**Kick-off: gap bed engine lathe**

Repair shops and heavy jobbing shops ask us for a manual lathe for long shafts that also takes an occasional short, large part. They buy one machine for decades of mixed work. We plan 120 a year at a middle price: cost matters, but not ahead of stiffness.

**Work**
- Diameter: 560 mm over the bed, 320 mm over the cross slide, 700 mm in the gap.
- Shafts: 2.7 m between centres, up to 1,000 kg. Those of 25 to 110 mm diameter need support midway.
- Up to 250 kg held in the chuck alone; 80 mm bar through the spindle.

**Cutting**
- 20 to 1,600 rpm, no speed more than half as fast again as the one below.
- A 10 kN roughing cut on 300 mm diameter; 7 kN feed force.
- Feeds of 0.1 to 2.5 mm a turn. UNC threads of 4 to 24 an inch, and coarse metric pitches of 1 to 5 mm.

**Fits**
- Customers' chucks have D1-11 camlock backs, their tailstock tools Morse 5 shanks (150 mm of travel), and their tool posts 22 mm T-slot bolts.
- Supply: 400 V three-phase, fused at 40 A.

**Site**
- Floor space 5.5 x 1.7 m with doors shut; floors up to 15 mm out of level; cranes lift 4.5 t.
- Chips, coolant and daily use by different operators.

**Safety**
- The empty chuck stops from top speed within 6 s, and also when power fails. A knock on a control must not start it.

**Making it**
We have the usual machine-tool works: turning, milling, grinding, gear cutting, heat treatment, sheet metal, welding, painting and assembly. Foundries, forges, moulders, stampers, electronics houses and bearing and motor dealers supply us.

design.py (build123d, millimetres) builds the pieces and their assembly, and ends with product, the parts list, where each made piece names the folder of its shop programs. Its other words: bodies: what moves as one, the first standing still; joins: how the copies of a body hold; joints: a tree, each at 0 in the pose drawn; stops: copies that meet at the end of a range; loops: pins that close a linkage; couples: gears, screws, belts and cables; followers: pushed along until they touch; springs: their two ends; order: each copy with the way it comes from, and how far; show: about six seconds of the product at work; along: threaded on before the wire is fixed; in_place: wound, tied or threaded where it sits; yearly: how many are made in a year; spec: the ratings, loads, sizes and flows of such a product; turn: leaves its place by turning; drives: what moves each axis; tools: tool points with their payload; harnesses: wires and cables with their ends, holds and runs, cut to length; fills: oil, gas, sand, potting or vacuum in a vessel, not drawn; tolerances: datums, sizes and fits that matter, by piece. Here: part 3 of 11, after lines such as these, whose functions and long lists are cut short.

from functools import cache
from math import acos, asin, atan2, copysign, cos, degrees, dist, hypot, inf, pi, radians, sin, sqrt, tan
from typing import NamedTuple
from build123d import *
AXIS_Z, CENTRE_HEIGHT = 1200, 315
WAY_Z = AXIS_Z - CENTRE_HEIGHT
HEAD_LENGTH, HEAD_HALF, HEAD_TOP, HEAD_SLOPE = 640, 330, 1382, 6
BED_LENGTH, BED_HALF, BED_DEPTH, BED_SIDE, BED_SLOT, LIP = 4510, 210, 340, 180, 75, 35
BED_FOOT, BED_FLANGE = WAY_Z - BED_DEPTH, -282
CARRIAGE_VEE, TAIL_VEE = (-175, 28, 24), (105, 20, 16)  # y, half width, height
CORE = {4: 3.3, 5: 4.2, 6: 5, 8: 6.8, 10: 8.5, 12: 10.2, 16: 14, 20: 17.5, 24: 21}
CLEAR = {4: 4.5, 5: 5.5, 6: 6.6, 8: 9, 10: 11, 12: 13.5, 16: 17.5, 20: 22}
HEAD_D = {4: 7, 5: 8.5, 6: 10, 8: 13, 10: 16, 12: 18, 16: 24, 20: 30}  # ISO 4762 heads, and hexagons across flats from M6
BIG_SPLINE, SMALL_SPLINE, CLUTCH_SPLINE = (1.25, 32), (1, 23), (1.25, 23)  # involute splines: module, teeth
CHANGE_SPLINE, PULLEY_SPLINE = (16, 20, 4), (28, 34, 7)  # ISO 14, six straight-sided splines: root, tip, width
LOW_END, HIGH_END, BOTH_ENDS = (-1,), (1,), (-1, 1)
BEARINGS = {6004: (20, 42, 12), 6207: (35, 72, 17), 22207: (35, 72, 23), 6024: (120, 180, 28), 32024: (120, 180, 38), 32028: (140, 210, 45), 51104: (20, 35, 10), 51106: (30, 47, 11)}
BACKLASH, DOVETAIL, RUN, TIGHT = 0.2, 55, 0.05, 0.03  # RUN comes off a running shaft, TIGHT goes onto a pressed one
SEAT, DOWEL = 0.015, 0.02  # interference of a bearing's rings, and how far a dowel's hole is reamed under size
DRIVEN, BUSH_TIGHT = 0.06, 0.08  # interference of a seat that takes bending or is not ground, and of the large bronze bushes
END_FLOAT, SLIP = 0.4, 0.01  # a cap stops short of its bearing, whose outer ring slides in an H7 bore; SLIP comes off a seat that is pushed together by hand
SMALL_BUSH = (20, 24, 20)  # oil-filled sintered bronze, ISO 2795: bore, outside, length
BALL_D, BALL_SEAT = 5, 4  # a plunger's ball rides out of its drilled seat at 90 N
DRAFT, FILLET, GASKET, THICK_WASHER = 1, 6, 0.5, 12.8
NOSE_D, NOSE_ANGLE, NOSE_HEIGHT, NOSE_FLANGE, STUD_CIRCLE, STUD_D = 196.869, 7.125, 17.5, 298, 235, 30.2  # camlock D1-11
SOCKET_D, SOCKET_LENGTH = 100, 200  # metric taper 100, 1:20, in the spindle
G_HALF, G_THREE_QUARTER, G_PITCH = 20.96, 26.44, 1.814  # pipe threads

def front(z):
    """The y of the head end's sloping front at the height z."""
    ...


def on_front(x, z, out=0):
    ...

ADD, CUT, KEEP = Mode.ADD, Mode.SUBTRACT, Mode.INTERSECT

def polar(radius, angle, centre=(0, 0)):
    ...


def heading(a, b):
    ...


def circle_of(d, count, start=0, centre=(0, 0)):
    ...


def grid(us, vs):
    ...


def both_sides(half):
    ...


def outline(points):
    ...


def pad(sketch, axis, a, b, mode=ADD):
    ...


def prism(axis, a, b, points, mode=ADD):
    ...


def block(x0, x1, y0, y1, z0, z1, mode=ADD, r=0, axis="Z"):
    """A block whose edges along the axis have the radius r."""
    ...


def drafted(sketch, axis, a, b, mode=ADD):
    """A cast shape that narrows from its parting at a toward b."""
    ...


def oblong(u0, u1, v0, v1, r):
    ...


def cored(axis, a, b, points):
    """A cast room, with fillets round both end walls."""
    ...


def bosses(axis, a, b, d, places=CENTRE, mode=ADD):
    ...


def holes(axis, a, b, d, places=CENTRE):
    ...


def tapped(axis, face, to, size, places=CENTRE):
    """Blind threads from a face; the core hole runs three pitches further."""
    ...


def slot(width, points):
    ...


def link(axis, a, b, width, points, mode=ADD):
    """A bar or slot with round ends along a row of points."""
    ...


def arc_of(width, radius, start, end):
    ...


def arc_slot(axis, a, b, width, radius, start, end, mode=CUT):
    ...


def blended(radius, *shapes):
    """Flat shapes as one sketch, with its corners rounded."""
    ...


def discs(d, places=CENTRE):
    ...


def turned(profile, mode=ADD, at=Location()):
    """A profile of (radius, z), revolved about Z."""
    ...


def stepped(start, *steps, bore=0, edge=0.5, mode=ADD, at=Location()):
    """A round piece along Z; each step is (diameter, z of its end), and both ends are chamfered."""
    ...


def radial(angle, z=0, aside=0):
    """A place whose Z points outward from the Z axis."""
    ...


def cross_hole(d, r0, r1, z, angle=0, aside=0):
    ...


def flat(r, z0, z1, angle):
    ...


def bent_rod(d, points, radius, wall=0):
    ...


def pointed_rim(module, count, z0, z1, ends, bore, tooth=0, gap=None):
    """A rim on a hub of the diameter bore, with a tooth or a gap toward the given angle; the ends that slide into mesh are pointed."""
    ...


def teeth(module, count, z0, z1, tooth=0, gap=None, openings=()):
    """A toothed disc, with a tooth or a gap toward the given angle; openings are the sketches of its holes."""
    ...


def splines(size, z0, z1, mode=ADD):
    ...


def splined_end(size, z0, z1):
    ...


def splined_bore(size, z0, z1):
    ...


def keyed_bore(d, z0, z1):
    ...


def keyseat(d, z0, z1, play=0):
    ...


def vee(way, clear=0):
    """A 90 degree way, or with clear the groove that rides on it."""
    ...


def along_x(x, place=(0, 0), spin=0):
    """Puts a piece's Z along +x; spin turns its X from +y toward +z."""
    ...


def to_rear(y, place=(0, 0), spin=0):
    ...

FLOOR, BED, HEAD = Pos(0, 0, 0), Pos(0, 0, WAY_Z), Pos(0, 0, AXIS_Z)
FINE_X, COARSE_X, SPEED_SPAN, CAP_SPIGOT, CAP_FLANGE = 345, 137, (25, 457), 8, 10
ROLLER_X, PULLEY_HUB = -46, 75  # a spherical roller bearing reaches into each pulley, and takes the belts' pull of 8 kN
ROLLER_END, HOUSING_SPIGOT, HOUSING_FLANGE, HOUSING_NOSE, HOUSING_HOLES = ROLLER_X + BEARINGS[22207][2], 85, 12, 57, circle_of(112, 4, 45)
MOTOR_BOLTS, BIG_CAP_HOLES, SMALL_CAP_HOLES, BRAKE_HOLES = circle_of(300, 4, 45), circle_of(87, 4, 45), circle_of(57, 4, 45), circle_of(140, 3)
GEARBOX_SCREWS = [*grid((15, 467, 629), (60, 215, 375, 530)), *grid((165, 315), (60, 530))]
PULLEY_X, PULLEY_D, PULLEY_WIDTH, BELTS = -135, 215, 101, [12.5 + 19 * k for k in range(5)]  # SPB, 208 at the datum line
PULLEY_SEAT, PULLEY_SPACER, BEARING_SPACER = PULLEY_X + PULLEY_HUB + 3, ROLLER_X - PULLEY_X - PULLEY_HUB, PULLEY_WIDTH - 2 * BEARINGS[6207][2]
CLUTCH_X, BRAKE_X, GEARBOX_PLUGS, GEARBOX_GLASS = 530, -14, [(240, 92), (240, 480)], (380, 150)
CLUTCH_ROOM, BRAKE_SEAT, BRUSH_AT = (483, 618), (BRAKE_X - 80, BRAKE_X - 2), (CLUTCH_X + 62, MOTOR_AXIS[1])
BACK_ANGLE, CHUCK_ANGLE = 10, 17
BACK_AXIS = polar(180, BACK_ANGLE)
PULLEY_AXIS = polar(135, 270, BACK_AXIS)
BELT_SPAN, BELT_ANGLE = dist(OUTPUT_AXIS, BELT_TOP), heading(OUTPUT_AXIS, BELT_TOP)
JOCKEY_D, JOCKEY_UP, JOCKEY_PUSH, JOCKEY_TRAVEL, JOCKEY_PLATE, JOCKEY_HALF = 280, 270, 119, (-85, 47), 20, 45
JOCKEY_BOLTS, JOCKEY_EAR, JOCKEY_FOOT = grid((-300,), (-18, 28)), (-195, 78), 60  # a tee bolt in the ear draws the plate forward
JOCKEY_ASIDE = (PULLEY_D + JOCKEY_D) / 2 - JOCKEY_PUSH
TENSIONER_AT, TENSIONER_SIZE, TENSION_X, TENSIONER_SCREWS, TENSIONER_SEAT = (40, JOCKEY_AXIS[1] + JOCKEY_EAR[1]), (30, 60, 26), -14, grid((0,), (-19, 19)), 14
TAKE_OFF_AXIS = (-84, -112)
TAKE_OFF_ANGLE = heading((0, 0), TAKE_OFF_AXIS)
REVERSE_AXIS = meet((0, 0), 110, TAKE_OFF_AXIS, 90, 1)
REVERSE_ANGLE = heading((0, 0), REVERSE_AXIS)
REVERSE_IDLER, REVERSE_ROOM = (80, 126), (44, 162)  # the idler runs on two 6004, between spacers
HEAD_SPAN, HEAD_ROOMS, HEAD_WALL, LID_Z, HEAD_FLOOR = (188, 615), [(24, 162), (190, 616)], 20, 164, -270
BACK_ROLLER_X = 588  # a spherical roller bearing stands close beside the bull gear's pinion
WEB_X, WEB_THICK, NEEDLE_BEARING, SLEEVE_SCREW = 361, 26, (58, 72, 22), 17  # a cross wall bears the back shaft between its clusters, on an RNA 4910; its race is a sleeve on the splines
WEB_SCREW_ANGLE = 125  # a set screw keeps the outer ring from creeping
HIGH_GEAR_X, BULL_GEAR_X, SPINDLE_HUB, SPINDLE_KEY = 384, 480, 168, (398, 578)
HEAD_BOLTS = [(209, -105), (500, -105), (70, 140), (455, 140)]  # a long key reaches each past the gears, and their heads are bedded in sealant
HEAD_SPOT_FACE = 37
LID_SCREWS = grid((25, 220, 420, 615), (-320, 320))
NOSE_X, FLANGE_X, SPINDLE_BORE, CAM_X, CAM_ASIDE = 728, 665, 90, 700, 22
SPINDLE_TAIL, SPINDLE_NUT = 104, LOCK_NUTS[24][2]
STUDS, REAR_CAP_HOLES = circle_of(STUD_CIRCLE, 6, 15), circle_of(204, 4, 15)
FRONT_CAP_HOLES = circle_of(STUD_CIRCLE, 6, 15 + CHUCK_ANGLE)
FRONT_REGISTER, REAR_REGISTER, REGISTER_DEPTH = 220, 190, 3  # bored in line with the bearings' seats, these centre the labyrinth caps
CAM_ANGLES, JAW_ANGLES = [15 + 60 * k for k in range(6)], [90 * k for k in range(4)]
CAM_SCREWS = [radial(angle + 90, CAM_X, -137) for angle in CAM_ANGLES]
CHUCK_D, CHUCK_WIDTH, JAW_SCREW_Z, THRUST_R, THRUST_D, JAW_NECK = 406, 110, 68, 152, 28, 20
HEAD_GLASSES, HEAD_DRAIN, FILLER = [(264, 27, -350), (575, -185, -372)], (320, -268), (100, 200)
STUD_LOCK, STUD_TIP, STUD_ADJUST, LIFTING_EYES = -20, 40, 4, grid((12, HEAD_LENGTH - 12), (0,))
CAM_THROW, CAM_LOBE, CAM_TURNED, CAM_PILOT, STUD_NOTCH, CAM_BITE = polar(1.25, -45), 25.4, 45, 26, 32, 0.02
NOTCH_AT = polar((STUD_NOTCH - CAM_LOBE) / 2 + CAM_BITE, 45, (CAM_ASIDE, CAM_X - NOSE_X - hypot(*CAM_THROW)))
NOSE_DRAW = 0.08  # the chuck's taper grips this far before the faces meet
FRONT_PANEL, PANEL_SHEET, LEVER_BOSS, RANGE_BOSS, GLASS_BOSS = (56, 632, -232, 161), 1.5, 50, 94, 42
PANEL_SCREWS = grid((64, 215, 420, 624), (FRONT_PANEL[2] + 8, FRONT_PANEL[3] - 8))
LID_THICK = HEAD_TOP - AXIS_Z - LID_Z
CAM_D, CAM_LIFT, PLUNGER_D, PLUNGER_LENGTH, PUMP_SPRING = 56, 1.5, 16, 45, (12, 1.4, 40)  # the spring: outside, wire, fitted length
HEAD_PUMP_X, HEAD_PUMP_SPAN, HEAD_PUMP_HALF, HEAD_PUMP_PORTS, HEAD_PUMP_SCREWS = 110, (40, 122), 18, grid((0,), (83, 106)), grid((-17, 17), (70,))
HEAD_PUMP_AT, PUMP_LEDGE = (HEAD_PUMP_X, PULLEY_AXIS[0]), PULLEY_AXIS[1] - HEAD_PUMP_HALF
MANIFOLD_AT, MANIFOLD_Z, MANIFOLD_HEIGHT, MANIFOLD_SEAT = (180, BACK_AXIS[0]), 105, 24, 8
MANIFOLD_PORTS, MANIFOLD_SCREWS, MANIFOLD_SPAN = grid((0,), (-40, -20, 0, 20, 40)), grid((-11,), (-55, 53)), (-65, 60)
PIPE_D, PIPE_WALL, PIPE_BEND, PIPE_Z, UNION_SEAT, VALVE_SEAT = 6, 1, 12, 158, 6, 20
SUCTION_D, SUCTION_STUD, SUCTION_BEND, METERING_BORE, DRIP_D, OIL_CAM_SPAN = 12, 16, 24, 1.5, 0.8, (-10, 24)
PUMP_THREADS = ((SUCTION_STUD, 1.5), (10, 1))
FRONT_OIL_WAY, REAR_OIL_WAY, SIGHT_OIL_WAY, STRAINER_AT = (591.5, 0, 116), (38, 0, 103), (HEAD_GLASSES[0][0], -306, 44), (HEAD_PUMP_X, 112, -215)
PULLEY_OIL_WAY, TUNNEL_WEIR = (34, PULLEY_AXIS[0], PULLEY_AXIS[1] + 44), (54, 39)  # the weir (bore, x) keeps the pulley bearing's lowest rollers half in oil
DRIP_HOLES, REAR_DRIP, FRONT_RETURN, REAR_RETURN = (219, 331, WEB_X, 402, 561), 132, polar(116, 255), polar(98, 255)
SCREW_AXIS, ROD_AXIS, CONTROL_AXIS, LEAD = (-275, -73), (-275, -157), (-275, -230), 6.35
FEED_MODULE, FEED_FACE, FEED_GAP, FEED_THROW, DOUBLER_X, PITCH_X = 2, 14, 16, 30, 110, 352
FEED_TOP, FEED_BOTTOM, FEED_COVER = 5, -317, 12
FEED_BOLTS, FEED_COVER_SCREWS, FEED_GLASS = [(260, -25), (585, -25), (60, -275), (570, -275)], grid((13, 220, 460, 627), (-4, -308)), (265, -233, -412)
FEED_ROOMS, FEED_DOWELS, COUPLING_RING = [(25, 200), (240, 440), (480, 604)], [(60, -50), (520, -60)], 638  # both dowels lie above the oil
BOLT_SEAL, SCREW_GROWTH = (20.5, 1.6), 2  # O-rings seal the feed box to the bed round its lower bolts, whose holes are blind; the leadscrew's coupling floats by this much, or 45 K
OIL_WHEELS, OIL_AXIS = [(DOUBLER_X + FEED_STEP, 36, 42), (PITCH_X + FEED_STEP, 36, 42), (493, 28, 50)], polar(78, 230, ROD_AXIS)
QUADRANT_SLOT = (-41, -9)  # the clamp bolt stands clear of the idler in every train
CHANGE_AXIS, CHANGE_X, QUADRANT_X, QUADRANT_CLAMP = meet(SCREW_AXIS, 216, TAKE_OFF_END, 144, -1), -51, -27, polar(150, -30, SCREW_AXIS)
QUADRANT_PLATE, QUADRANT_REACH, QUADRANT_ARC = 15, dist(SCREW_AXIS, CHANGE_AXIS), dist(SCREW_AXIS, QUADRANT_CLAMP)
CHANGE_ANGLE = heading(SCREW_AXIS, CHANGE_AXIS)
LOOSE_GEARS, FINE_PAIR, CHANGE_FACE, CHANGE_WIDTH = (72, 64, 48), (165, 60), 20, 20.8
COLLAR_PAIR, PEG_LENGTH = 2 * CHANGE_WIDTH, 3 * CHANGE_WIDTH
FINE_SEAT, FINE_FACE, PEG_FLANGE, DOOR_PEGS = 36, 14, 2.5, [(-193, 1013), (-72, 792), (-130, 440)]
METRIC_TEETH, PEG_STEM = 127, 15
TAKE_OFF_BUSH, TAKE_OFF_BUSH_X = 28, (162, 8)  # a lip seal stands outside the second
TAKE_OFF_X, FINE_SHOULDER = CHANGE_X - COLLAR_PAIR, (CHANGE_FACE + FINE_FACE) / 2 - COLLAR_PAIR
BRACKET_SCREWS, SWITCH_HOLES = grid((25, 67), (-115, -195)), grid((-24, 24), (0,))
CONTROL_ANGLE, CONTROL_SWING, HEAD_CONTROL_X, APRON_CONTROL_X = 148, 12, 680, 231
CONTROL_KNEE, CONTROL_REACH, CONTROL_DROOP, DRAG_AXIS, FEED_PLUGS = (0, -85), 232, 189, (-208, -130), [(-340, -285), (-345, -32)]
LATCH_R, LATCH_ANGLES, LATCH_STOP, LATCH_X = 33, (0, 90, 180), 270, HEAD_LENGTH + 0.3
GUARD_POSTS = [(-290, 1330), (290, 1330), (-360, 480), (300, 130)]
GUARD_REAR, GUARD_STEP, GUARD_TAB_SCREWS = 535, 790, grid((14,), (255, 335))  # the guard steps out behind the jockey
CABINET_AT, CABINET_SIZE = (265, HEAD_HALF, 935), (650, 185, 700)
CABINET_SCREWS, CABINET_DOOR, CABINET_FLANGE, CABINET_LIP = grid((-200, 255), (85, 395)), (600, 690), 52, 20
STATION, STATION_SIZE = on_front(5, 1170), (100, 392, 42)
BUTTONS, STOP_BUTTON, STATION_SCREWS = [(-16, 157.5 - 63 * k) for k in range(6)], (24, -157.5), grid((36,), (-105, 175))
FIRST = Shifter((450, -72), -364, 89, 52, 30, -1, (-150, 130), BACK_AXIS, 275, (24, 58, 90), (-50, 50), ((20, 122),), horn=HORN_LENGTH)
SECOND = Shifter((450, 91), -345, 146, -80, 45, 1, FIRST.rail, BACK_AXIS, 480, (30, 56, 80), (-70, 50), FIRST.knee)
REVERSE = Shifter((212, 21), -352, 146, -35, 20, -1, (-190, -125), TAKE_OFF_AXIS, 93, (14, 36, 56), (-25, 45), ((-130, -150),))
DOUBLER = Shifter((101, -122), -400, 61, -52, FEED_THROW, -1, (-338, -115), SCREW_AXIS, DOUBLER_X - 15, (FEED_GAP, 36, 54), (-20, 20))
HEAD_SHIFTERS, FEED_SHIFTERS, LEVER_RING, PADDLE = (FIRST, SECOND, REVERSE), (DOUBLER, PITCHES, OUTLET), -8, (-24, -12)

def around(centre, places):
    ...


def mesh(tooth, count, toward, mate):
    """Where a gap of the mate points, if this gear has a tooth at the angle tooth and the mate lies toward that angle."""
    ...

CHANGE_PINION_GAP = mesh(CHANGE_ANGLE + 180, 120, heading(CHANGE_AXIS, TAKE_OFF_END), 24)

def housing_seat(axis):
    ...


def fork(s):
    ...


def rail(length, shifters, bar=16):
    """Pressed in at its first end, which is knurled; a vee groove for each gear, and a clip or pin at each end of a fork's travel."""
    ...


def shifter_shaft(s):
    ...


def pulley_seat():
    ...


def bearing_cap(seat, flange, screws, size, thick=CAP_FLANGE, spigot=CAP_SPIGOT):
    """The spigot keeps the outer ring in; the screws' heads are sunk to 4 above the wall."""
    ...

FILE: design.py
def gearbox_plate(thick):
    block(2, HEAD_LENGTH - 2, 0, thick, 49, BED_FOOT - 2, r=10, axis="Y")
    holes("Y", 0, thick, CLEAR[8], GEARBOX_SCREWS)


def make_gearbox_cover():
    with BuildPart() as p:
        gearbox_plate(6)
        holes("Y", 0, 6, G_HALF, GEARBOX_PLUGS)
        holes("Y", 0, 6, G_THREE_QUARTER, [GEARBOX_GLASS])
        holes("Y", 0, 6, 20, [BRUSH_AT])
        holes("Y", 0, 6, 4, GUARD_TAB_SCREWS)
    return p.part


def make_gearbox_gasket():
    with BuildPart() as p:
        gearbox_plate(GASKET)
        for room in (SPEED_SPAN, CLUTCH_ROOM):
            block(*room, 0, GASKET, 78, 515, CUT, r=FILLET, axis="Y")
        holes("Y", 0, GASKET, 6, GUARD_TAB_SCREWS)
    return p.part


def belt_section(z, deep, play=0):
    """SPB: 14 wide at 3.5 under the rim, 38 degrees."""
    half = lambda down: 7 - play + (3.5 - down) * tan(radians(19))
    return [(PULLEY_D / 2, z - half(0)), (PULLEY_D / 2, z + half(0)), (PULLEY_D / 2 - deep, z + half(deep)), (PULLEY_D / 2 - deep, z - half(deep))]


@cache
def make_pulley():
    with BuildPart() as p:
        stepped(0, (PULLEY_D, PULLEY_WIDTH), edge=1)
        for z in BELTS:
            turned(belt_section(z, 17.5), CUT)
        for face, web in ((0, 38), (PULLEY_WIDTH, PULLEY_WIDTH - 38)):
            turned([(34, face), (76, face), (74, web, 6), (36, web, 6)], CUT)
        holes("Z", PULLEY_HUB, PULLEY_WIDTH, 100)  # room for the bearing's housing
        splined_bore(PULLEY_SPLINE, 0, PULLEY_HUB)
    return p.part


@cache
def make_v_belt():
    with BuildPart() as p:
        r, top, jockey = PULLEY_D / 2, (0, BELT_SPAN), (-JOCKEY_ASIDE, JOCKEY_UP)
        arrive, leave = (heading(pulley, jockey) + side * degrees(acos((r + JOCKEY_D / 2) / dist(pulley, jockey))) for pulley, side in ((top, -1), ((0, 0), 1)))
        upper, lower = (polar(-JOCKEY_D / 2, angle, jockey) for angle in (arrive, leave))
        with BuildLine(mode=Mode.PRIVATE) as back:
            Line((r, 0), (r, BELT_SPAN))
            ThreePointArc((r, BELT_SPAN), polar(r, 90, top), polar(r, arrive, top))
            Line(polar(r, arrive, top), upper)
            ThreePointArc(upper, polar(JOCKEY_D / 2, 0, jockey), lower)
            Line(lower, polar(r, leave))
            ThreePointArc(polar(r, leave), (0, -r), (r, 0))
        sweep(Plane.XZ * outline(belt_section(0, 13, 0.02)), back.wire())
    return p.part


def make_jockey_plate():
    with BuildPart() as plate:
        (ear, top), half = JOCKEY_EAR, JOCKEY_HALF
        end = JOCKEY_BOLTS[0][0] + JOCKEY_TRAVEL[0] - 20
        prism("Z", 0, JOCKEY_PLATE, [(half, -half, 30), (half, half, 30), (ear + 40, half, 10), (ear + 40, top + 26, 10), (ear, top + 26, 3), (ear, half, 3), (end, half, 15), (end, -half, 15)])
        block(ear - 1, ear + 12, top - 7, top + 7, 0, JOCKEY_PLATE, CUT)
        block(ear + 10, ear + 22, top - 12, top + 12, 0, JOCKEY_PLATE, CUT)
        holes("Z", 0, JOCKEY_PLATE, 35)
        for u, v in JOCKEY_BOLTS:
            link("Z", 0, JOCKEY_PLATE, 14.5, [(u + travel, v) for travel in JOCKEY_TRAVEL], CUT)
    return plate.part


def make_tensioner_block():
    with BuildPart() as p:
        wide, long, high = TENSIONER_SIZE
        block(-wide / 2, wide / 2, -long / 2, long / 2, 0, high, r=3)
        holes("X", -wide / 2, wide / 2, CLEAR[12], [(0, -TENSION_X)])
        holes("Z", 0, high, CLEAR[10], TENSIONER_SCREWS)
        holes("Z", TENSIONER_SEAT, high, 17, TENSIONER_SCREWS)
    return p.part


def make_jockey_axle():
    with BuildPart() as p:
        stepped(PULLEY_X + 1, (35 + SEAT, PULLEY_X + PULLEY_WIDTH), (45, -JOCKEY_PLATE - 10), (JOCKEY_FOOT, -JOCKEY_PLATE), (35 - RUN, -1), edge=1)
        tapped("Z", PULLEY_X + 1, PULLEY_X + 34, 12)
    return p.part


def make_jockey_roller():
    with BuildPart() as p:
        stepped(0, (JOCKEY_D, PULLEY_WIDTH), edge=1)
        for face, web in ((0, 44), (PULLEY_WIDTH, PULLEY_WIDTH - 44)):
            turned([(48, face), (130, face), (128, web, 6), (50, web, 6)], CUT)
        stepped(0, (72 - SEAT, 17), (64, PULLEY_WIDTH - 17), (72 - SEAT, PULLEY_WIDTH), edge=0, mode=CUT)  # seats for 6207
    return p.part


@cache
def make_bearing_spacer():
    with BuildPart() as p:
        stepped(0, (45, BEARING_SPACER), bore=35.1)
    return p.part


@cache
def make_pulley_spacer():
    with BuildPart() as p:
        stepped(0, (45, PULLEY_SPACER), bore=35.05)
    return p.part


@cache
def make_pulley_washer():
    with BuildPart() as p:
        stepped(0, (46, 7), bore=CLEAR[12])
    return p.part


# ---------------------------------------------------------------- headstock
def head_face(z):
    return front(AXIS_Z + z)


def headstock_casting():
    base, band, belly, sump, wall, top = -CENTRE_HEIGHT, -235, -215, -286, HEAD_WALL, LID_Z - GASKET
    prism("X", 0, HEAD_LENGTH, [(head_face(top), top), (head_face(band), band, 5), (head_face(band) + 7, base + 7), (-178, base + 7), (-178, base), (205, base), (205, belly, 20), (HEAD_HALF, belly, 20), (HEAD_HALF, top)])
    for x0, x1 in HEAD_ROOMS:
        cored("X", x0, x1, [(head_face(200) + wall, 200), (head_face(band) + wall, sump, 15), (187, sump, 8), (187, belly + 18, 20), (HEAD_HALF - wall, belly + 18, 15), (HEAD_HALF - wall, 200)])
    block(162, 190, -300, -176, -90, LID_Z + 30, CUT, r=20, axis="X")
    block(162, 190, 55, 260, MANIFOLD_Z, LID_Z + 30, CUT, r=20, axis="X")
    block(162, 190, -50, 70, sump + FILLET + 2, -225, CUT, r=20, axis="X")  # oil way
    bosses("X", 585, 616, 256)
    bosses("X", 585, 616, 112, [BACK_AXIS])
    bosses("X", 600, 616, 40, [FIRST.rail])
    edge, crown = BACK_AXIS[0] - 62, BACK_AXIS[1] + 62
    prism("X", WEB_X - WEB_THICK / 2, WEB_X + WEB_THICK / 2, [(edge, sump - 10), (196, sump - 10), (196, belly + 9), (HEAD_HALF - wall / 2, belly + 9), (HEAD_HALF - wall / 2, crown), (edge, crown, 55)])
    bosses("X", 24, 44, 112, [PULLEY_AXIS])
    bosses("X", 24, 44, 230)
    bosses("X", 24, 44, 48, [REVERSE_AXIS, TAKE_OFF_AXIS])
    bosses("Z", sump, HEAD_FLOOR + 3, 46, HEAD_BOLTS)
    block(HEAD_PUMP_X - 35, 170, PULLEY_AXIS[0] + 45, HEAD_HALF - 10, PUMP_LEDGE - 18, PUMP_LEDGE, r=6)
    for s in HEAD_SHIFTERS:
        bosses("Y", s.face, s.crank_y - 27, LEVER_BOSS, [s.lever])
    bosses("Y", FIRST.face, FIRST.face + 20, RANGE_BOSS, [FIRST.lever])
    for (x, z, y), deep in zip(HEAD_GLASSES, (58, 15)):
        bosses("Y", y, y + deep, GLASS_BOSS, [(x, z)])
    bosses("Z", HEAD_GLASSES[0][1], SIGHT_OIL_WAY[2] + 12, 20, [SIGHT_OIL_WAY[:2]])


def make_headstock():
    with BuildPart() as p:
        base, top = -CENTRE_HEIGHT, LID_Z - GASKET
        headstock_casting()
        for x, z, y in HEAD_GLASSES:
            holes("Y", y, y + 60, G_THREE_QUARTER, [(x, z)])
        holes("Y", -380, -180, 20, [s.lever for s in HEAD_SHIFTERS])
        prism("X", 0, HEAD_LENGTH, around((0, base), vee(TAIL_VEE, 2)), CUT)
        stepped(0, (REAR_REGISTER, REGISTER_DEPTH), (180 - SEAT, 38), (168, 44), (180 - SEAT, 190), (196, 595), (210 - SEAT, HEAD_LENGTH - REGISTER_DEPTH), (FRONT_REGISTER, HEAD_LENGTH),
                edge=0, mode=CUT, at=along_x(0))  # seats for 32024, 6024 and 32028
        for x0, x1, seat in ((HEAD_SPAN[0] - 17, 200, 72), (WEB_X - 20, WEB_X + 20, 72 - TIGHT), (580, HEAD_LENGTH, 72)):  # seats for 6207, RNA 4910 and 22207
            holes("X", x0, x1, seat, [BACK_AXIS])
        holes("X", HEAD_SPAN[0] - 17, HEAD_LENGTH, 72, [PULLEY_AXIS])
        stepped(BACK_AXIS[1], (PIPE_D, BACK_AXIS[1] + 54), (16, BACK_AXIS[1] + 70), edge=0, mode=CUT, at=Pos(WEB_X, BACK_AXIS[0]))  # a cup leads one drip to the needles
        stepped(30, (8, 70), edge=0, mode=CUT, at=along_x(WEB_X, BACK_AXIS) * radial(WEB_SCREW_ANGLE))
        holes("X", 162, 190, 62, [BACK_AXIS, PULLEY_AXIS])
        stepped(0, (72, TUNNEL_WEIR[1]), (TUNNEL_WEIR[0], 44), edge=0, mode=CUT, at=along_x(0, PULLEY_AXIS))
        housing_seat(PULLEY_AXIS)
        holes("X", 0, 190, 30, [TAKE_OFF_AXIS])
        holes("X", 0, 190, 20, [REVERSE_AXIS])
        holes("X", 0, 190, 16, [REVERSE.rail])
        holes("X", 0, 622, 16, [FIRST.rail])
        for x, y, z in (FRONT_OIL_WAY, REAR_OIL_WAY, SIGHT_OIL_WAY, PULLEY_OIL_WAY):
            holes("Z", z - 22, z + 14, PIPE_D + 0.2, [(x, y)])
        holes("X", 580, HEAD_LENGTH, 8, [FRONT_RETURN])
        holes("X", 0, 50, 8, [REAR_RETURN])
        tapped("X", HEAD_LENGTH, HEAD_LENGTH - 14, 6, around(BACK_AXIS, BIG_CAP_HOLES) + around(PULLEY_AXIS, BIG_CAP_HOLES))
        tapped("X", HEAD_LENGTH, HEAD_LENGTH - 17, 8, FRONT_CAP_HOLES)
        tapped("X", 0, 17, 8, REAR_CAP_HOLES)
        tapped("X", 0, 17, 10, around((0, -AXIS_Z), GUARD_POSTS[:2]))
        tapped("Z", top, top - 18, 8, LID_SCREWS)
        tapped("Z", top, top - 24, 12, LIFTING_EYES)
        tapped("Z", MANIFOLD_Z, MANIFOLD_Z - 14, 6, around(MANIFOLD_AT, MANIFOLD_SCREWS))
        holes("Z", PUMP_LEDGE - 18, PUMP_LEDGE, 6, around(HEAD_PUMP_AT, HEAD_PUMP_SCREWS))
        tapped("Y", HEAD_HALF, HEAD_HALF - 14, 10, around((CABINET_AT[0], CABINET_AT[2] - AXIS_Z), CABINET_SCREWS))
        holes("Z", base, HEAD_FLOOR + 5, CLEAR[20], HEAD_BOLTS)
        holes("Z", HEAD_FLOOR, HEAD_FLOOR + 5, HEAD_SPOT_FACE, HEAD_BOLTS)
        holes("Y", 170, 205, G_HALF, [HEAD_DRAIN])
        for place in STATION_SCREWS:
            stepped(-16, (CORE[6], -13), (6, 0), edge=0, mode=CUT, at=HEAD.inverse() * STATION * Pos(*place))
        for place in PANEL_SCREWS:
            stepped(-11, (CORE[4], -8.5), (4, 0), edge=0, mode=CUT, at=HEAD.inverse() * on_front(0, AXIS_Z) * Pos(*place))
    return p.part


def make_lid_gasket():
    with BuildPart() as p:
        block(0, HEAD_LENGTH, -HEAD_HALF, HEAD_HALF, 0, GASKET, r=3)
        block(HEAD_ROOMS[0][0], HEAD_ROOMS[1][1], HEAD_WALL - HEAD_HALF, HEAD_HALF - HEAD_WALL, 0, GASKET, CUT, r=FILLET)
        holes("Z", 0, GASKET, CLEAR[8], LID_SCREWS)
    return p.part


def lid_casting():
    prism("X", 0, HEAD_LENGTH, [(front(HEAD_TOP - LID_THICK), 0), (HEAD_HALF, 0), (HEAD_HALF, LID_THICK, 4), (-HEAD_HALF, LID_THICK, 6)])
    drafted(outline(oblong(160, HEAD_LENGTH - 40, -290, 290, 20)), "Z", LID_THICK, LID_THICK - 4, CUT)  # tool tray
    drafted(outline(oblong(50, HEAD_LENGTH - 45, -300, 300, 20)), "Z", 0, 4, CUT)


def make_headstock_lid():
    with BuildPart() as p:
        lid_casting()
        holes("Z", 0, LID_THICK, CLEAR[8], LID_SCREWS)
        holes("Z", 9, LID_THICK, 14, LID_SCREWS)
        holes("Z", 0, LID_THICK, G_HALF, [FILLER])
    return p.part


def nose_taper(z, high):
    return [(0, z), (NOSE_D / 2, z), (NOSE_D / 2 - high * tan(radians(NOSE_ANGLE)), z + high), (0, z + high)]


def spindle_socket():
    mouth = NOSE_X + NOSE_HEIGHT
    return [(0, mouth - SOCKET_LENGTH), (SPINDLE_BORE / 2, mouth - SOCKET_LENGTH), (SOCKET_D / 2, mouth), (0, mouth)]


def make_spindle():
    with BuildPart() as p:
        stepped(-158, (SPINDLE_TAIL, -SPINDLE_NUT), (120, 0), (120 + SEAT, 190), (125, HIGH_GEAR_X - 30), (130, 582), (140 + TIGHT, HEAD_LENGTH), (165, FLANGE_X), (NOSE_FLANGE, NOSE_X), edge=1.5)
        turned(nose_taper(NOSE_X, NOSE_HEIGHT))  # camlock D1-11
        holes("Z", -158, NOSE_X + NOSE_HEIGHT, SPINDLE_BORE)
        turned(spindle_socket(), CUT)  # metric 100
        holes("Z", FLANGE_X, NOSE_X, 31, STUDS)
        for angle in CAM_ANGLES:
            stepped(88, (CAM_PILOT, 99), (28, 160), edge=0, mode=CUT, at=radial(angle, CAM_X, CAM_ASIDE))
        for place in CAM_SCREWS:
            stepped(CAM_ASIDE, (6, 46), (10, 75), edge=0, mode=CUT, at=place)
        keyseat(130, *SPINDLE_KEY)
        cross_hole(8.5, 58, 62, 144)
    return p.part


@cache
def make_lock_cam():
    with BuildPart() as p:  # turned clockwise, its lobe draws the stud in and locks itself; turned back, its scallop lets the stud pass
        stepped(88, (CAM_PILOT - RUN, 100), (22, 130), (28 - RUN, 133.9), (22, 140.1), (28 - RUN, 144))
        bosses("Z", 100, 130, CAM_LOBE, [CAM_THROW])
        holes("X", -15, 15, 31, [(CAM_ASIDE, STUD_CIRCLE / 2)])
        block(-7, 7, -7, 7, 130, 144, CUT, r=2)
    return p.part


@cache
def make_camlock_stud():
    with BuildPart() as p:
        stepped(-52, (STUD_D, 9), (24, STUD_TIP), edge=1.5)
        holes("X", -20, 20, STUD_NOTCH, [NOTCH_AT])
        block(-20, 20, -20, STUD_LOCK + HEAD_D[8] / 2 + 0.2, -52, 9, CUT)  # flat for the head of the lock screw
    return p.part


def jaw_way():
    return both_sides([(half, CHUCK_WIDTH - depth) for half, depth in ((22.5, 40), (22.5, 20), (15, 20), (15, 10), (22.5, 10), (22.5, 0))])


def make_chuck_body():
    with BuildPart() as p:
        r, face = CHUCK_D / 2, CHUCK_WIDTH
        turned([(65, 0), (r - 12, 0), (r, 8), (r, face - 3), (r - 3, face), (65, face)])
        turned(nose_taper(-NOSE_DRAW, NOSE_HEIGHT + 2 + NOSE_DRAW), CUT)  # camlock D1-11
        for axis in "XY":
            prism(axis, -r, r, jaw_way(), CUT)
            holes(axis, -r, r, 32.1, [(0, JAW_SCREW_Z)])
        holes("Z", 0, JAW_SCREW_Z, THRUST_D, circle_of(2 * THRUST_R, 4))
        stepped(r - 30, (CORE[12], r - 24), (12, r), edge=0, mode=CUT, at=radial(315, face / 2))  # for a lifting eye
        for angle, stud in zip(CAM_ANGLES, STUDS):
            lock = [polar(STUD_LOCK, angle + 90, stud)]
            stepped(0, (31, 10 + STUD_ADJUST), (24, STUD_TIP + STUD_ADJUST), (22.5, STUD_TIP + STUD_ADJUST + 5), edge=0, mode=CUT, at=Pos(*stud))
            holes("Z", 0, 10, 14, lock)
            tapped("Z", 10, 28, 8, lock)
    return p.part


@cache
def make_chuck_jaw():
    with BuildPart() as p:  # x runs outward from the spindle axis, z from the chuck's face; fitted with the high step outside
        prism("Y", -22.45, 22.45, [(75, -39.9), (205, -39.9), (205, 52), (202, 55), (168, 55), (168, 37), (125, 37), (125, 19), (75, 19)])
        for side in (-1, 1):
            block(70, 210, side * 14.9, side * 23, -20.05, -9.95, CUT)
            prism("Z", -40, 20, [(75, side * 5), (93, side * 23), (75, side * 23)], CUT)
        holes("X", 70, 210, 32, [(0, JAW_SCREW_Z - CHUCK_WIDTH)])  # half thread Tr32x6
    return p.part


@cache
def make_jaw_screw():
    with BuildPart() as p:
        stepped(72, (32, THRUST_R - 8.1), (JAW_NECK - 4 * RUN, THRUST_R + 8.1), (32, 198), edge=1.5)
        block(-7, 7, -7, 7, 180, 198, CUT, r=2)
    return p.part


@cache
def make_thrust_pin():
    with BuildPart() as p:  # its forked end stands in the neck of the jaw screw
        stepped(0, (THRUST_D + TIGHT, JAW_SCREW_Z))
        for angle in (0, 180):
            flat(8, JAW_SCREW_Z - 16.2, JAW_SCREW_Z, angle)
        holes("X", -8, 8, JAW_NECK, [(0, JAW_SCREW_Z)])
    return p.part


def make_front_cap():
    with BuildPart() as p:
        stepped(0, (254, 19), bore=165.6, edge=1.5)
        stepped(END_FLOAT - REGISTER_DEPTH, (FRONT_REGISTER - RUN, 1), bore=211)
        holes("Z", 0, 3, 200)
        link("Z", -REGISTER_DEPTH, 3, 10, [(0, 0), FRONT_RETURN], CUT)
        for z in (6, 12):  # labyrinth
            stepped(z, (174, z + 3), edge=0, mode=CUT)
        holes("Z", 0, 19, CLEAR[8], FRONT_CAP_HOLES)
        holes("Z", 10, 19, 14, FRONT_CAP_HOLES)
    return p.part


def make_rear_cap():
    with BuildPart() as p:  # the large change gears run past its end
        stepped(-SPINDLE_NUT - 5, (180, -10), (222, 0), bore=SPINDLE_TAIL + 0.6, edge=1)
        stepped(-1, (REAR_REGISTER - RUN, REGISTER_DEPTH - END_FLOAT), bore=181)
        holes("Z", -SPINDLE_NUT - 1, 0, 166)
        link("Z", -4, REGISTER_DEPTH, 10, [(0, 0), REAR_RETURN], CUT)
        holes("Z", -10, 0, CLEAR[8], REAR_CAP_HOLES)
    return p.part


def make_oil_cam():
    with BuildPart() as p:  # the pulley's bolt clamps both bearings, the spacers and this sleeve against the splines
        stepped(ROLLER_END + BEARING_SPACER + PULLEY_SPACER - HEAD_PUMP_X, (45, HEAD_SPAN[0] - BEARINGS[6207][2] - HEAD_PUMP_X))
        bosses("Z", *OIL_CAM_SPAN, CAM_D, [(CAM_LIFT, 0)])
        holes("Z", -70, 70, 35 + RUN)
        cross_hole(8, 0, 32, 17)
    return p.part


def make_head_pump():
    with BuildPart() as p:  # y runs from the pulley shaft's axis; the inlet is M16x1.5, the outlet M10x1
        half, floor = HEAD_PUMP_HALF, CAM_D / 2 + PLUNGER_LENGTH + PUMP_SPRING[2]
        block(-25, 25, *HEAD_PUMP_SPAN, -half, half, r=4)
        holes("Y", HEAD_PUMP_SPAN[0], floor, PLUNGER_D)
        for port, (thread, pitch) in zip(HEAD_PUMP_PORTS, PUMP_THREADS):
            holes("Z", half - 9, half, thread, [port])
            holes("Z", 0, half, thread - pitch, [port])
        holes("Z", -half, half, CLEAR[6], HEAD_PUMP_SCREWS)
    return p.part


def make_head_plunger():
    with BuildPart() as p:
        stepped(0, (PLUNGER_D - 0.03, PLUNGER_LENGTH), (8.5, PLUNGER_LENGTH + 20))
    return p.part


def make_plunger_spring():
    with BuildPart() as p:
        outside, wire, length = PUMP_SPRING
        stepped(0, (outside, length), bore=outside - 2 * wire, edge=0)
    return p.part


def make_manifold():
    with BuildPart() as p:  # five ports M10x1 on one gallery, which a set screw shuts
        block(-19, 9, *MANIFOLD_SPAN, 0, MANIFOLD_HEIGHT, r=2)
        holes("Y", MANIFOLD_PORTS[0][1] - 4, MANIFOLD_SPAN[1], CORE[8], [(0, 6)])
        turned([(0, 0), (CORE[8] / 2, 0), (0, -2)], CUT, to_rear(MANIFOLD_PORTS[0][1] - 4, (0, 6)))
        holes("Y", MANIFOLD_SPAN[1] - 14, MANIFOLD_SPAN[1], 8, [(0, 6)])
        holes("Z", MANIFOLD_HEIGHT - 9, MANIFOLD_HEIGHT, 10, MANIFOLD_PORTS)
        holes("Z", MANIFOLD_HEIGHT - 12, MANIFOLD_HEIGHT, 9, MANIFOLD_PORTS)
        holes("Z", 6, MANIFOLD_HEIGHT, PIPE_D - 2 * PIPE_WALL, MANIFOLD_PORTS[2::2])
        holes("Z", 6, MANIFOLD_HEIGHT, METERING_BORE, [*MANIFOLD_PORTS[:2], MANIFOLD_PORTS[3]])  # these meter the oil to sight glass, rear bearing and pulley bearing
        holes("Z", 0, MANIFOLD_HEIGHT, CLEAR[6], MANIFOLD_SCREWS)
        holes("Z", MANIFOLD_SEAT, MANIFOLD_HEIGHT, 11, MANIFOLD_SCREWS)
    return p.part


def pipe_points(start, end, top=PIPE_Z):
    """Up from one port, across, and down into the other."""
    return [start, (*start[:2], top), (*end[:2], top), end]

PUMP_PORTS = [(x, y, PULLEY_AXIS[1] + HEAD_PUMP_HALF + VALVE_SEAT) for x, y in around(HEAD_PUMP_AT, HEAD_PUMP_PORTS)]
OIL_PORTS = [(x, y, MANIFOLD_Z + MANIFOLD_HEIGHT + UNION_SEAT) for x, y in around(MANIFOLD_AT, MANIFOLD_PORTS)]
SUCTION_PIPE, DELIVERY_PIPE = pipe_points(PUMP_PORTS[0], STRAINER_AT, -15), pipe_points(PUMP_PORTS[1], OIL_PORTS[4])
SIGHT_PIPE, REAR_PIPE, FRONT_PIPE, PULLEY_PIPE = (pipe_points(port, way) for port, way in zip(OIL_PORTS, (SIGHT_OIL_WAY, REAR_OIL_WAY, FRONT_OIL_WAY, PULLEY_OIL_WAY)))
FRONT_PIPE.insert(2, (FRONT_OIL_WAY[0], BACK_AXIS[0], PIPE_Z))
REAR_PIPE.insert(2, (95, 0, PIPE_Z))


def oil_pipe(points):
    bent_rod(PIPE_D, points, PIPE_BEND, PIPE_WALL)


def make_suction_pipe():
    with BuildPart() as p:
        bent_rod(SUCTION_D, SUCTION_PIPE, SUCTION_BEND, PIPE_WALL)
    return p.part


def make_delivery_pipe():
    with BuildPart() as p:
        oil_pipe(DELIVERY_PIPE)
    return p.part


def make_sight_pipe():
    with BuildPart() as p:
        oil_pipe(SIGHT_PIPE)
    return p.part


def make_pulley_pipe():
    with BuildPart() as pipe:
        oil_pipe(PULLEY_PIPE)
    return pipe.part


def make_rear_pipe():
    with BuildPart() as p:  # it drips on the spindle's feed gear, which oils the reverse idler
        oil_pipe(REAR_PIPE)
        holes("Z", PIPE_Z - PIPE_D, PIPE_Z, DRIP_D, [polar(REAR_DRIP, heading(*REAR_PIPE[1:3]), REAR_PIPE[1])])
    return p.part


def make_front_pipe():
    with BuildPart() as p:  # on its way to the front bearing it drips on each pair of gears
        oil_pipe(FRONT_PIPE)
        holes("Z", PIPE_Z - PIPE_D, PIPE_Z, DRIP_D, grid(DRIP_HOLES, BACK_AXIS[:1]))
    return p.part


def make_bull_gear():
    with BuildPart() as p:
        bosses("Z", 0, 102, SPINDLE_HUB)
        keyed_bore(130, 0, 102)
        add(pointed_rim(4, 72, 60, 102, LOW_END, SPINDLE_HUB, gap=BACK_ANGLE - CHUCK_ANGLE))
    return p.part


def make_high_gear():
    with BuildPart() as p:
        bosses("Z", 0, BULL_GEAR_X - HIGH_GEAR_X, SPINDLE_HUB)
        keyed_bore(130, 0, BULL_GEAR_X - HIGH_GEAR_X)
        add(pointed_rim(4, 45, 0, 36, HIGH_END, SPINDLE_HUB, gap=BACK_ANGLE - CHUCK_ANGLE))
    return p.part


def make_spindle_feed_gear():
    with BuildPart() as p:
        bosses("Z", 0, 114, 142)
        holes("Z", 0, 114, 120)
        cross_hole(8, 55, 72, 96)
        teeth(2.5, 64, 60, 78, tooth=TAKE_OFF_ANGLE - CHUCK_ANGLE, openings=[discs(142)])
        add(pointed_rim(2.5, 64, 0, 18, HIGH_END, 142, tooth=TAKE_OFF_ANGLE - CHUCK_ANGLE))
    return p.part


def make_back_shaft():
    with BuildPart() as p:
        stepped(HEAD_SPAN[0] - 17, (35 + SEAT, BACK_ROLLER_X + BEARINGS[22207][2]), edge=1)
        splines(BIG_SPLINE, HEAD_SPAN[0], BACK_ROLLER_X)
    return p.part


def make_middle_sleeve():
    with BuildPart() as sleeve:
        start, end = -NEEDLE_BEARING[2] / 2 - 1, SLEEVE_SCREW + 4
        stepped(start, (NEEDLE_BEARING[0] - RUN, -start), (68, end))
        splines(BIG_SPLINE, start, end, CUT)
        cross_hole(6, 0, 34, SLEEVE_SCREW, 90)
    return sleeve.part


def make_first_cluster():
    with BuildPart() as p:
        half, neck = FIRST.groove[0] / 2, FIRST.groove[1]
        bosses("Z", -half - 28, half + 28, neck)
        splines(BIG_SPLINE, -half - 28, half + 28, CUT)
        add([pointed_rim(3, 45, -half - 28, -half, LOW_END, neck, tooth=270), pointed_rim(3, 72, half, half + 28, HIGH_END, neck, tooth=270)])
    return p.part


def make_second_cluster():
    with BuildPart() as p:
        half, neck = SECOND.groove[0] / 2, SECOND.groove[1]
        bosses("Z", -half - 36, half + 42, neck)
        splines(BIG_SPLINE, -half - 36, half + 42, CUT)
        add([pointed_rim(4, 45, -half - 36, -half, LOW_END, neck, tooth=BACK_ANGLE + 180), pointed_rim(4, 18, half, half + 42, HIGH_END, neck, tooth=BACK_ANGLE + 180)])
    return p.part


def make_pulley_shaft():
    with BuildPart() as p:
        stepped(PULLEY_X + 1, (PULLEY_SPLINE[1] - RUN, PULLEY_SEAT), (35 - SLIP, ROLLER_X), (35 + SEAT, ROLLER_END), (35 - RUN, HEAD_SPAN[0] - 17), (35 + SEAT, 233), (44, HEAD_SPAN[1]), (35 + SEAT, HEAD_SPAN[1] + 17), edge=1)
        splines(BIG_SPLINE, HEAD_SPAN[0], 218)
        cross_hole(8.5, 15.5, 18, HEAD_PUMP_X + 17, 90)
        pulley_seat()
        add(pointed_rim(3, 18, 317, 345, LOW_END, 44, gap=90))
    return p.part


def make_pulley_shaft_gear():
    with BuildPart() as p:
        bosses("Z", 0, 45, 50)
        splines(BIG_SPLINE, 0, 45, CUT)
        add(pointed_rim(3, 45, 17, 45, HIGH_END, 50, gap=90))
    return p.part


def change_gear_seat(end):
    shoulder = CHANGE_X + CHANGE_WIDTH
    splined_end(CHANGE_SPLINE, end, shoulder)
    stepped(shoulder - 2, (24, shoulder), bore=CHANGE_SPLINE[0] - 0.2, edge=0, mode=CUT)  # the cutter runs out in this groove
    tapped("Z", end, end + 16, 8)


def make_take_off_shaft():
    with BuildPart() as p:
        stepped(TAKE_OFF_X, (20 - RUN, 188))
        splines(SMALL_SPLINE, TAKE_OFF_BUSH_X[1] + TAKE_OFF_BUSH + END_FLOAT / 2, TAKE_OFF_BUSH_X[0] - END_FLOAT / 2)
        change_gear_seat(TAKE_OFF_X)
    return p.part


@cache
def make_take_off_bush():
    with BuildPart() as bush:
        stepped(0, (30 + DRIVEN, TAKE_OFF_BUSH), bore=20)
    return bush.part


def make_reverse_gear():
    with BuildPart() as p:
        stepped(-25, (36, 7), (56, 14), edge=0)
        splines(SMALL_SPLINE, -25, 14, CUT)
        add(pointed_rim(2.5, 48, -25, -7, BOTH_ENDS, 36, gap=TAKE_OFF_ANGLE + 180))
    return p.part


def make_reverse_idler():
    with BuildPart() as p:
        (start, end), (_, seat, width) = REVERSE_IDLER, BEARINGS[6004]
        bosses("Z", start, end, 50)
        stepped(start, (seat - SEAT, start + width), (38, end - width), (seat - SEAT, end), edge=0, mode=CUT)  # seats for 6004
        add(pointed_rim(2.5, 24, start + 8, end, LOW_END, 50, gap=mesh(TAKE_OFF_ANGLE, 64, REVERSE_ANGLE, 24)))
    return p.part


@cache
def make_crank_washer():
    with BuildPart() as p:
        stepped(0, (32, THICK_WASHER), bore=20.1)
    return p.part


def make_idler_axle():
    with BuildPart() as p:
        stepped(0, (20 + TIGHT, 20), (20 - SLIP, 188))
    return p.part


def make_range_rail():
    with BuildPart() as p:
        rail(620, [FIRST, SECOND])
    return p.part


def make_reverse_rail():
    with BuildPart() as p:
        rail(188, [REVERSE])
    return p.part


def make_first_fork():
    with BuildPart() as p:
        fork(FIRST)
    return p.part


def make_second_fork():
    with BuildPart() as p:
        fork(SECOND)
    return p.part


def make_reverse_fork():
    with BuildPart() as p:
        fork(REVERSE)
    return p.part


def make_first_lever_shaft():
    with BuildPart() as p:
        shifter_shaft(FIRST)
    return p.part


def make_second_lever_shaft():
    with BuildPart() as p:
        shifter_shaft(SECOND)
    return p.part


def make_reverse_lever_shaft():
    with BuildPart() as p:
        shifter_shaft(REVERSE)
    return p.part


def make_front_panel():
    with BuildPart() as p:  # y runs up the sloping front from the level of the spindle
        block(*FRONT_PANEL, 0, PANEL_SHEET, r=4)
        holes("Z", 0, PANEL_SHEET, CLEAR[4], PANEL_SCREWS)
        for boss, places in ((LEVER_BOSS, [SECOND.lever, REVERSE.lever]), (RANGE_BOSS, [FIRST.lever]), (GLASS_BOSS, HEAD_GLASSES)):
            holes("Z", 0, PANEL_SHEET, boss + 4, [(x, z / cos(radians(HEAD_SLOPE))) for x, z, *_ in places])
    return p.part


def make_speed_plate():
    with BuildPart() as p:
        prism("Z", 0, 1, [(-42, -52, 3), (44, -52, 3), (44, 52, 3), (-68, 52, 3), (-68, 20, 3), (-42, 20)])
    return p.part


def make_rating_plate():
    with BuildPart() as p:
        block(-30, 30, -27, 27, 0, 1, r=3)
    return p.part


def make_feed_plate():
    with BuildPart() as p:
        block(-53, 53, -88, 88, 0, 1, r=3)
    return p.part


# ---------------------------------------------------------------- change gears and feed box
def make_change_idler():
    with BuildPart() as p:
        teeth(FEED_MODULE, 120, 0, CHANGE_FACE, tooth=CHANGE_ANGLE + 180, openings=[discs(SMALL_BUSH[1]), discs(50, circle_of(135, 5))])
    return p.part


def change_wheel(count, gap=0, windows=()):
    bosses("Z", 0, CHANGE_WIDTH, 34)
    splined_bore(CHANGE_SPLINE, 0, CHANGE_WIDTH)
    teeth(FEED_MODULE, count, 0, CHANGE_FACE, gap=gap, openings=[discs(34), *windows])


def make_change_pinion():
    with BuildPart() as p:
        change_wheel(24, CHANGE_PINION_GAP)
    return p.part


def make_change_wheel():
    with BuildPart() as p:
        change_wheel(96, CHANGE_ANGLE - 270, [discs(40, circle_of(108, 5))])
    return p.part


def make_change_wheel_72():
    with BuildPart() as p:
        change_wheel(72)
        holes("Z", 0, CHANGE_FACE, 30, circle_of(82, 5))
    return p.part


def make_change_wheel_64():
    with BuildPart() as p:
        change_wheel(64)
    return p.part


def make_change_wheel_48():
    with BuildPart() as p:
        change_wheel(48)
    return p.part


def make_thread_wheel(count):
    with BuildPart() as p:
        change_wheel(count, windows=[discs(30 if count < 88 else 40, circle_of(count + 12, 5))] if count > 72 else [])
    return p.part


@cache
def make_compound_pinion():
    with BuildPart() as p:  # with its wheel, it takes the place of the idler and the idler's collars
        stepped(-COLLAR_PAIR, (FINE_SEAT + DRIVEN, FINE_SHOULDER), (44, CHANGE_FACE))
        teeth(FEED_MODULE, FINE_PAIR[1], 0, CHANGE_FACE)
        holes("Z", -COLLAR_PAIR, CHANGE_FACE, SMALL_BUSH[1])
    return p.part


def make_compound_wheel():
    with BuildPart() as p:
        teeth(FEED_MODULE, FINE_PAIR[0], 0, FINE_FACE, openings=[discs(FINE_SEAT), discs(50, circle_of(245, 10, 18) + circle_of(125, 5))])
    return p.part


def make_metric_wheel():
    with BuildPart() as p:
        teeth(FEED_MODULE, METRIC_TEETH, 0, FINE_FACE, openings=[discs(FINE_SEAT), discs(50, circle_of(145, 6))])
    return p.part


@cache
def make_change_collar():
    with BuildPart() as p:
        stepped(0, (34, CHANGE_WIDTH), bore=20)
    return p.part


@cache
def make_wheel_peg():
    with BuildPart() as peg:
        stepped(-PEG_FLANGE - PEG_STEM, (12, -PEG_FLANGE), (34, 0), (CHANGE_SPLINE[0] - RUN, PEG_LENGTH - 1.4))
        tapped("Z", PEG_LENGTH - 1.4, PEG_LENGTH - 17, 8)
        cross_hole(6, -10, 10, CHANGE_FACE / 2)  # for a tommy bar
    return peg.part


def make_idler_sleeve():
    with BuildPart() as p:
        stepped(-COLLAR_PAIR - 0.2, (20 - RUN, CHANGE_FACE + 0.1), (44, QUADRANT_X - CHANGE_X), bore=12.5)
    return p.part


@cache
def make_end_washer():
    with BuildPart() as p:
        stepped(0, (30, 4), bore=CLEAR[8])
    return p.part


def make_quadrant():
    with BuildPart() as p:
        arm = slot(44, [(0, 0), polar(QUADRANT_REACH + 15, CHANGE_ANGLE)])
        pad(blended(6, discs(66), arm, arc_of(40, QUADRANT_ARC, QUADRANT_SLOT[0], CHANGE_ANGLE)), "Z", 0, QUADRANT_PLATE)
        arc_slot("Z", 0, QUADRANT_PLATE, 13, QUADRANT_ARC, *QUADRANT_SLOT)
        link("Z", 0, QUADRANT_PLATE, 12.5, [polar(QUADRANT_REACH - 85, CHANGE_ANGLE), polar(QUADRANT_REACH + 12, CHANGE_ANGLE)], CUT)
        holes("Z", 0, QUADRANT_PLATE, 40)
    return p.part


def feed_face(z, behind=0):
    return front(WAY_Z + z) + behind, z


def feed_box_casting():
    joint = FEED_COVER + GASKET
    prism("X", 0, HEAD_LENGTH, [feed_face(FEED_TOP, joint), feed_face(FEED_BOTTOM, joint), (-BED_SIDE, FEED_BOTTOM), (-BED_SIDE, FEED_TOP)])
    for room in FEED_ROOMS:
        cored("Y", -440, -BED_SIDE - 14, oblong(*room, FEED_BOTTOM + 18, FEED_TOP - 16, 8))
    block(440, 480, -430, -343, -186, -134, CUT, r=8, axis="X")  # window for the pitch fork's paddle
    block(200, 480, -430, -370, -288, -258, CUT, r=8, axis="X")  # oil way


def make_feed_box():
    with BuildPart() as p:
        feed_box_casting()
        holes("X", 0, 214, 42, [SCREW_AXIS])  # seats for 6004
        holes("X", 0, 454, 42, [ROD_AXIS])
        holes("X", 226, 604, 42 - SEAT, [SCREW_AXIS])
        holes("X", 466, 604, 42 - SEAT, [ROD_AXIS])
        holes("X", 200, 480, 34, [SCREW_AXIS, ROD_AXIS])
        holes("X", 604, HEAD_LENGTH, 48, [SCREW_AXIS, ROD_AXIS])
        stepped(0, (30, 7), (20, HEAD_LENGTH - 7), (30, HEAD_LENGTH), edge=0, mode=CUT, at=along_x(0, CONTROL_AXIS))
        holes("X", HEAD_LENGTH - 3, HEAD_LENGTH, BALL_SEAT, [polar(LATCH_R, angle + way * CONTROL_SWING, CONTROL_AXIS) for angle in LATCH_ANGLES for way in (-1, 0, 1)])
        holes("X", HEAD_LENGTH - 16, HEAD_LENGTH, 10 - DOWEL, [polar(LATCH_R, LATCH_STOP, CONTROL_AXIS)])
        holes("X", 0, 622, 16, [DOUBLER.rail])
        holes("X", 0, FEED_ROOMS[2][0], 16, [OIL_AXIS])
        tapped("X", 0, 14, 6, around(SCREW_AXIS, SMALL_CAP_HOLES) + around(ROD_AXIS, SMALL_CAP_HOLES) + around(CONTROL_AXIS, SWITCH_HOLES))
        holes("Y", -BED_SIDE - 20, -BED_SIDE, CLEAR[12], FEED_BOLTS)
        holes("Y", -BED_SIDE - 22, -BED_SIDE - 14, 26, FEED_BOLTS)
        holes("Y", -BED_SIDE - BOLT_SEAL[1], -BED_SIDE, BOLT_SEAL[0], FEED_BOLTS[2:])
        holes("Y", -BED_SIDE - 14, -BED_SIDE, 10, FEED_DOWELS)
        for _, z in FEED_COVER_SCREWS[:2]:
            tapped("Y", -420, feed_face(z, 28)[0], 6, [q for q in FEED_COVER_SCREWS if q[1] == z])
        tapped("Z", FEED_TOP, FEED_TOP - 20, 10, grid((220, 460), (-285,)))  # for lifting eyes
        holes("X", 0, 36, G_HALF, FEED_PLUGS)
    return p.part


def make_feed_gasket():
    with BuildPart() as p:  # y runs up the sloping joint from the level of the ways
        up = lambda z: z / cos(radians(HEAD_SLOPE))
        block(0, HEAD_LENGTH, up(FEED_BOTTOM + 1), up(FEED_TOP - 1), 0, GASKET, r=12)
        for room in FEED_ROOMS:
            block(*room, up(FEED_BOTTOM + 18), up(FEED_TOP - 16), 0, GASKET, CUT, r=8)
        block(400, 500, up(FEED_BOTTOM + 18), up(FEED_TOP - 16), 0, GASKET, CUT)
        holes("Z", 0, GASKET, 7, [(x, up(z)) for x, z in FEED_COVER_SCREWS])
    return p.part


def feed_cover_casting():
    prism("X", 0, HEAD_LENGTH, [(*feed_face(FEED_TOP), 5), (*feed_face(FEED_BOTTOM), 5), feed_face(FEED_BOTTOM, FEED_COVER), feed_face(FEED_TOP, FEED_COVER)])
    block(0, HEAD_LENGTH, -430, -360, FEED_BOTTOM, FEED_TOP, KEEP, r=12, axis="Y")
    prism("X", 392, 472, [feed_face(-16, 2), (*feed_face(-16, -12), 6), (*feed_face(-178, -12), 6), feed_face(-178, 2)])
    for s in FEED_SHIFTERS:
        bosses("Y", s.face, s.crank_y - 14.3, 44, [s.lever])
    bosses("Y", FEED_GLASS[2], FEED_GLASS[2] + 12, 42, [FEED_GLASS[:2]])


def make_feed_cover():
    with BuildPart() as p:
        feed_cover_casting()
        holes("Y", -420, -370, 20, [s.lever for s in FEED_SHIFTERS])
        holes("Y", -420, -380, G_THREE_QUARTER, [FEED_GLASS[:2]])
        holes("Y", -430, -360, CLEAR[6], FEED_COVER_SCREWS)
        for _, z in FEED_COVER_SCREWS[:2]:
            holes("Y", -430, feed_face(z, 6)[0], 11, [q for q in FEED_COVER_SCREWS if q[1] == z])
    return p.part


def make_feed_cap():
    with BuildPart() as p:
        bearing_cap(42, 73, SMALL_CAP_HOLES, 6)
    return p.part
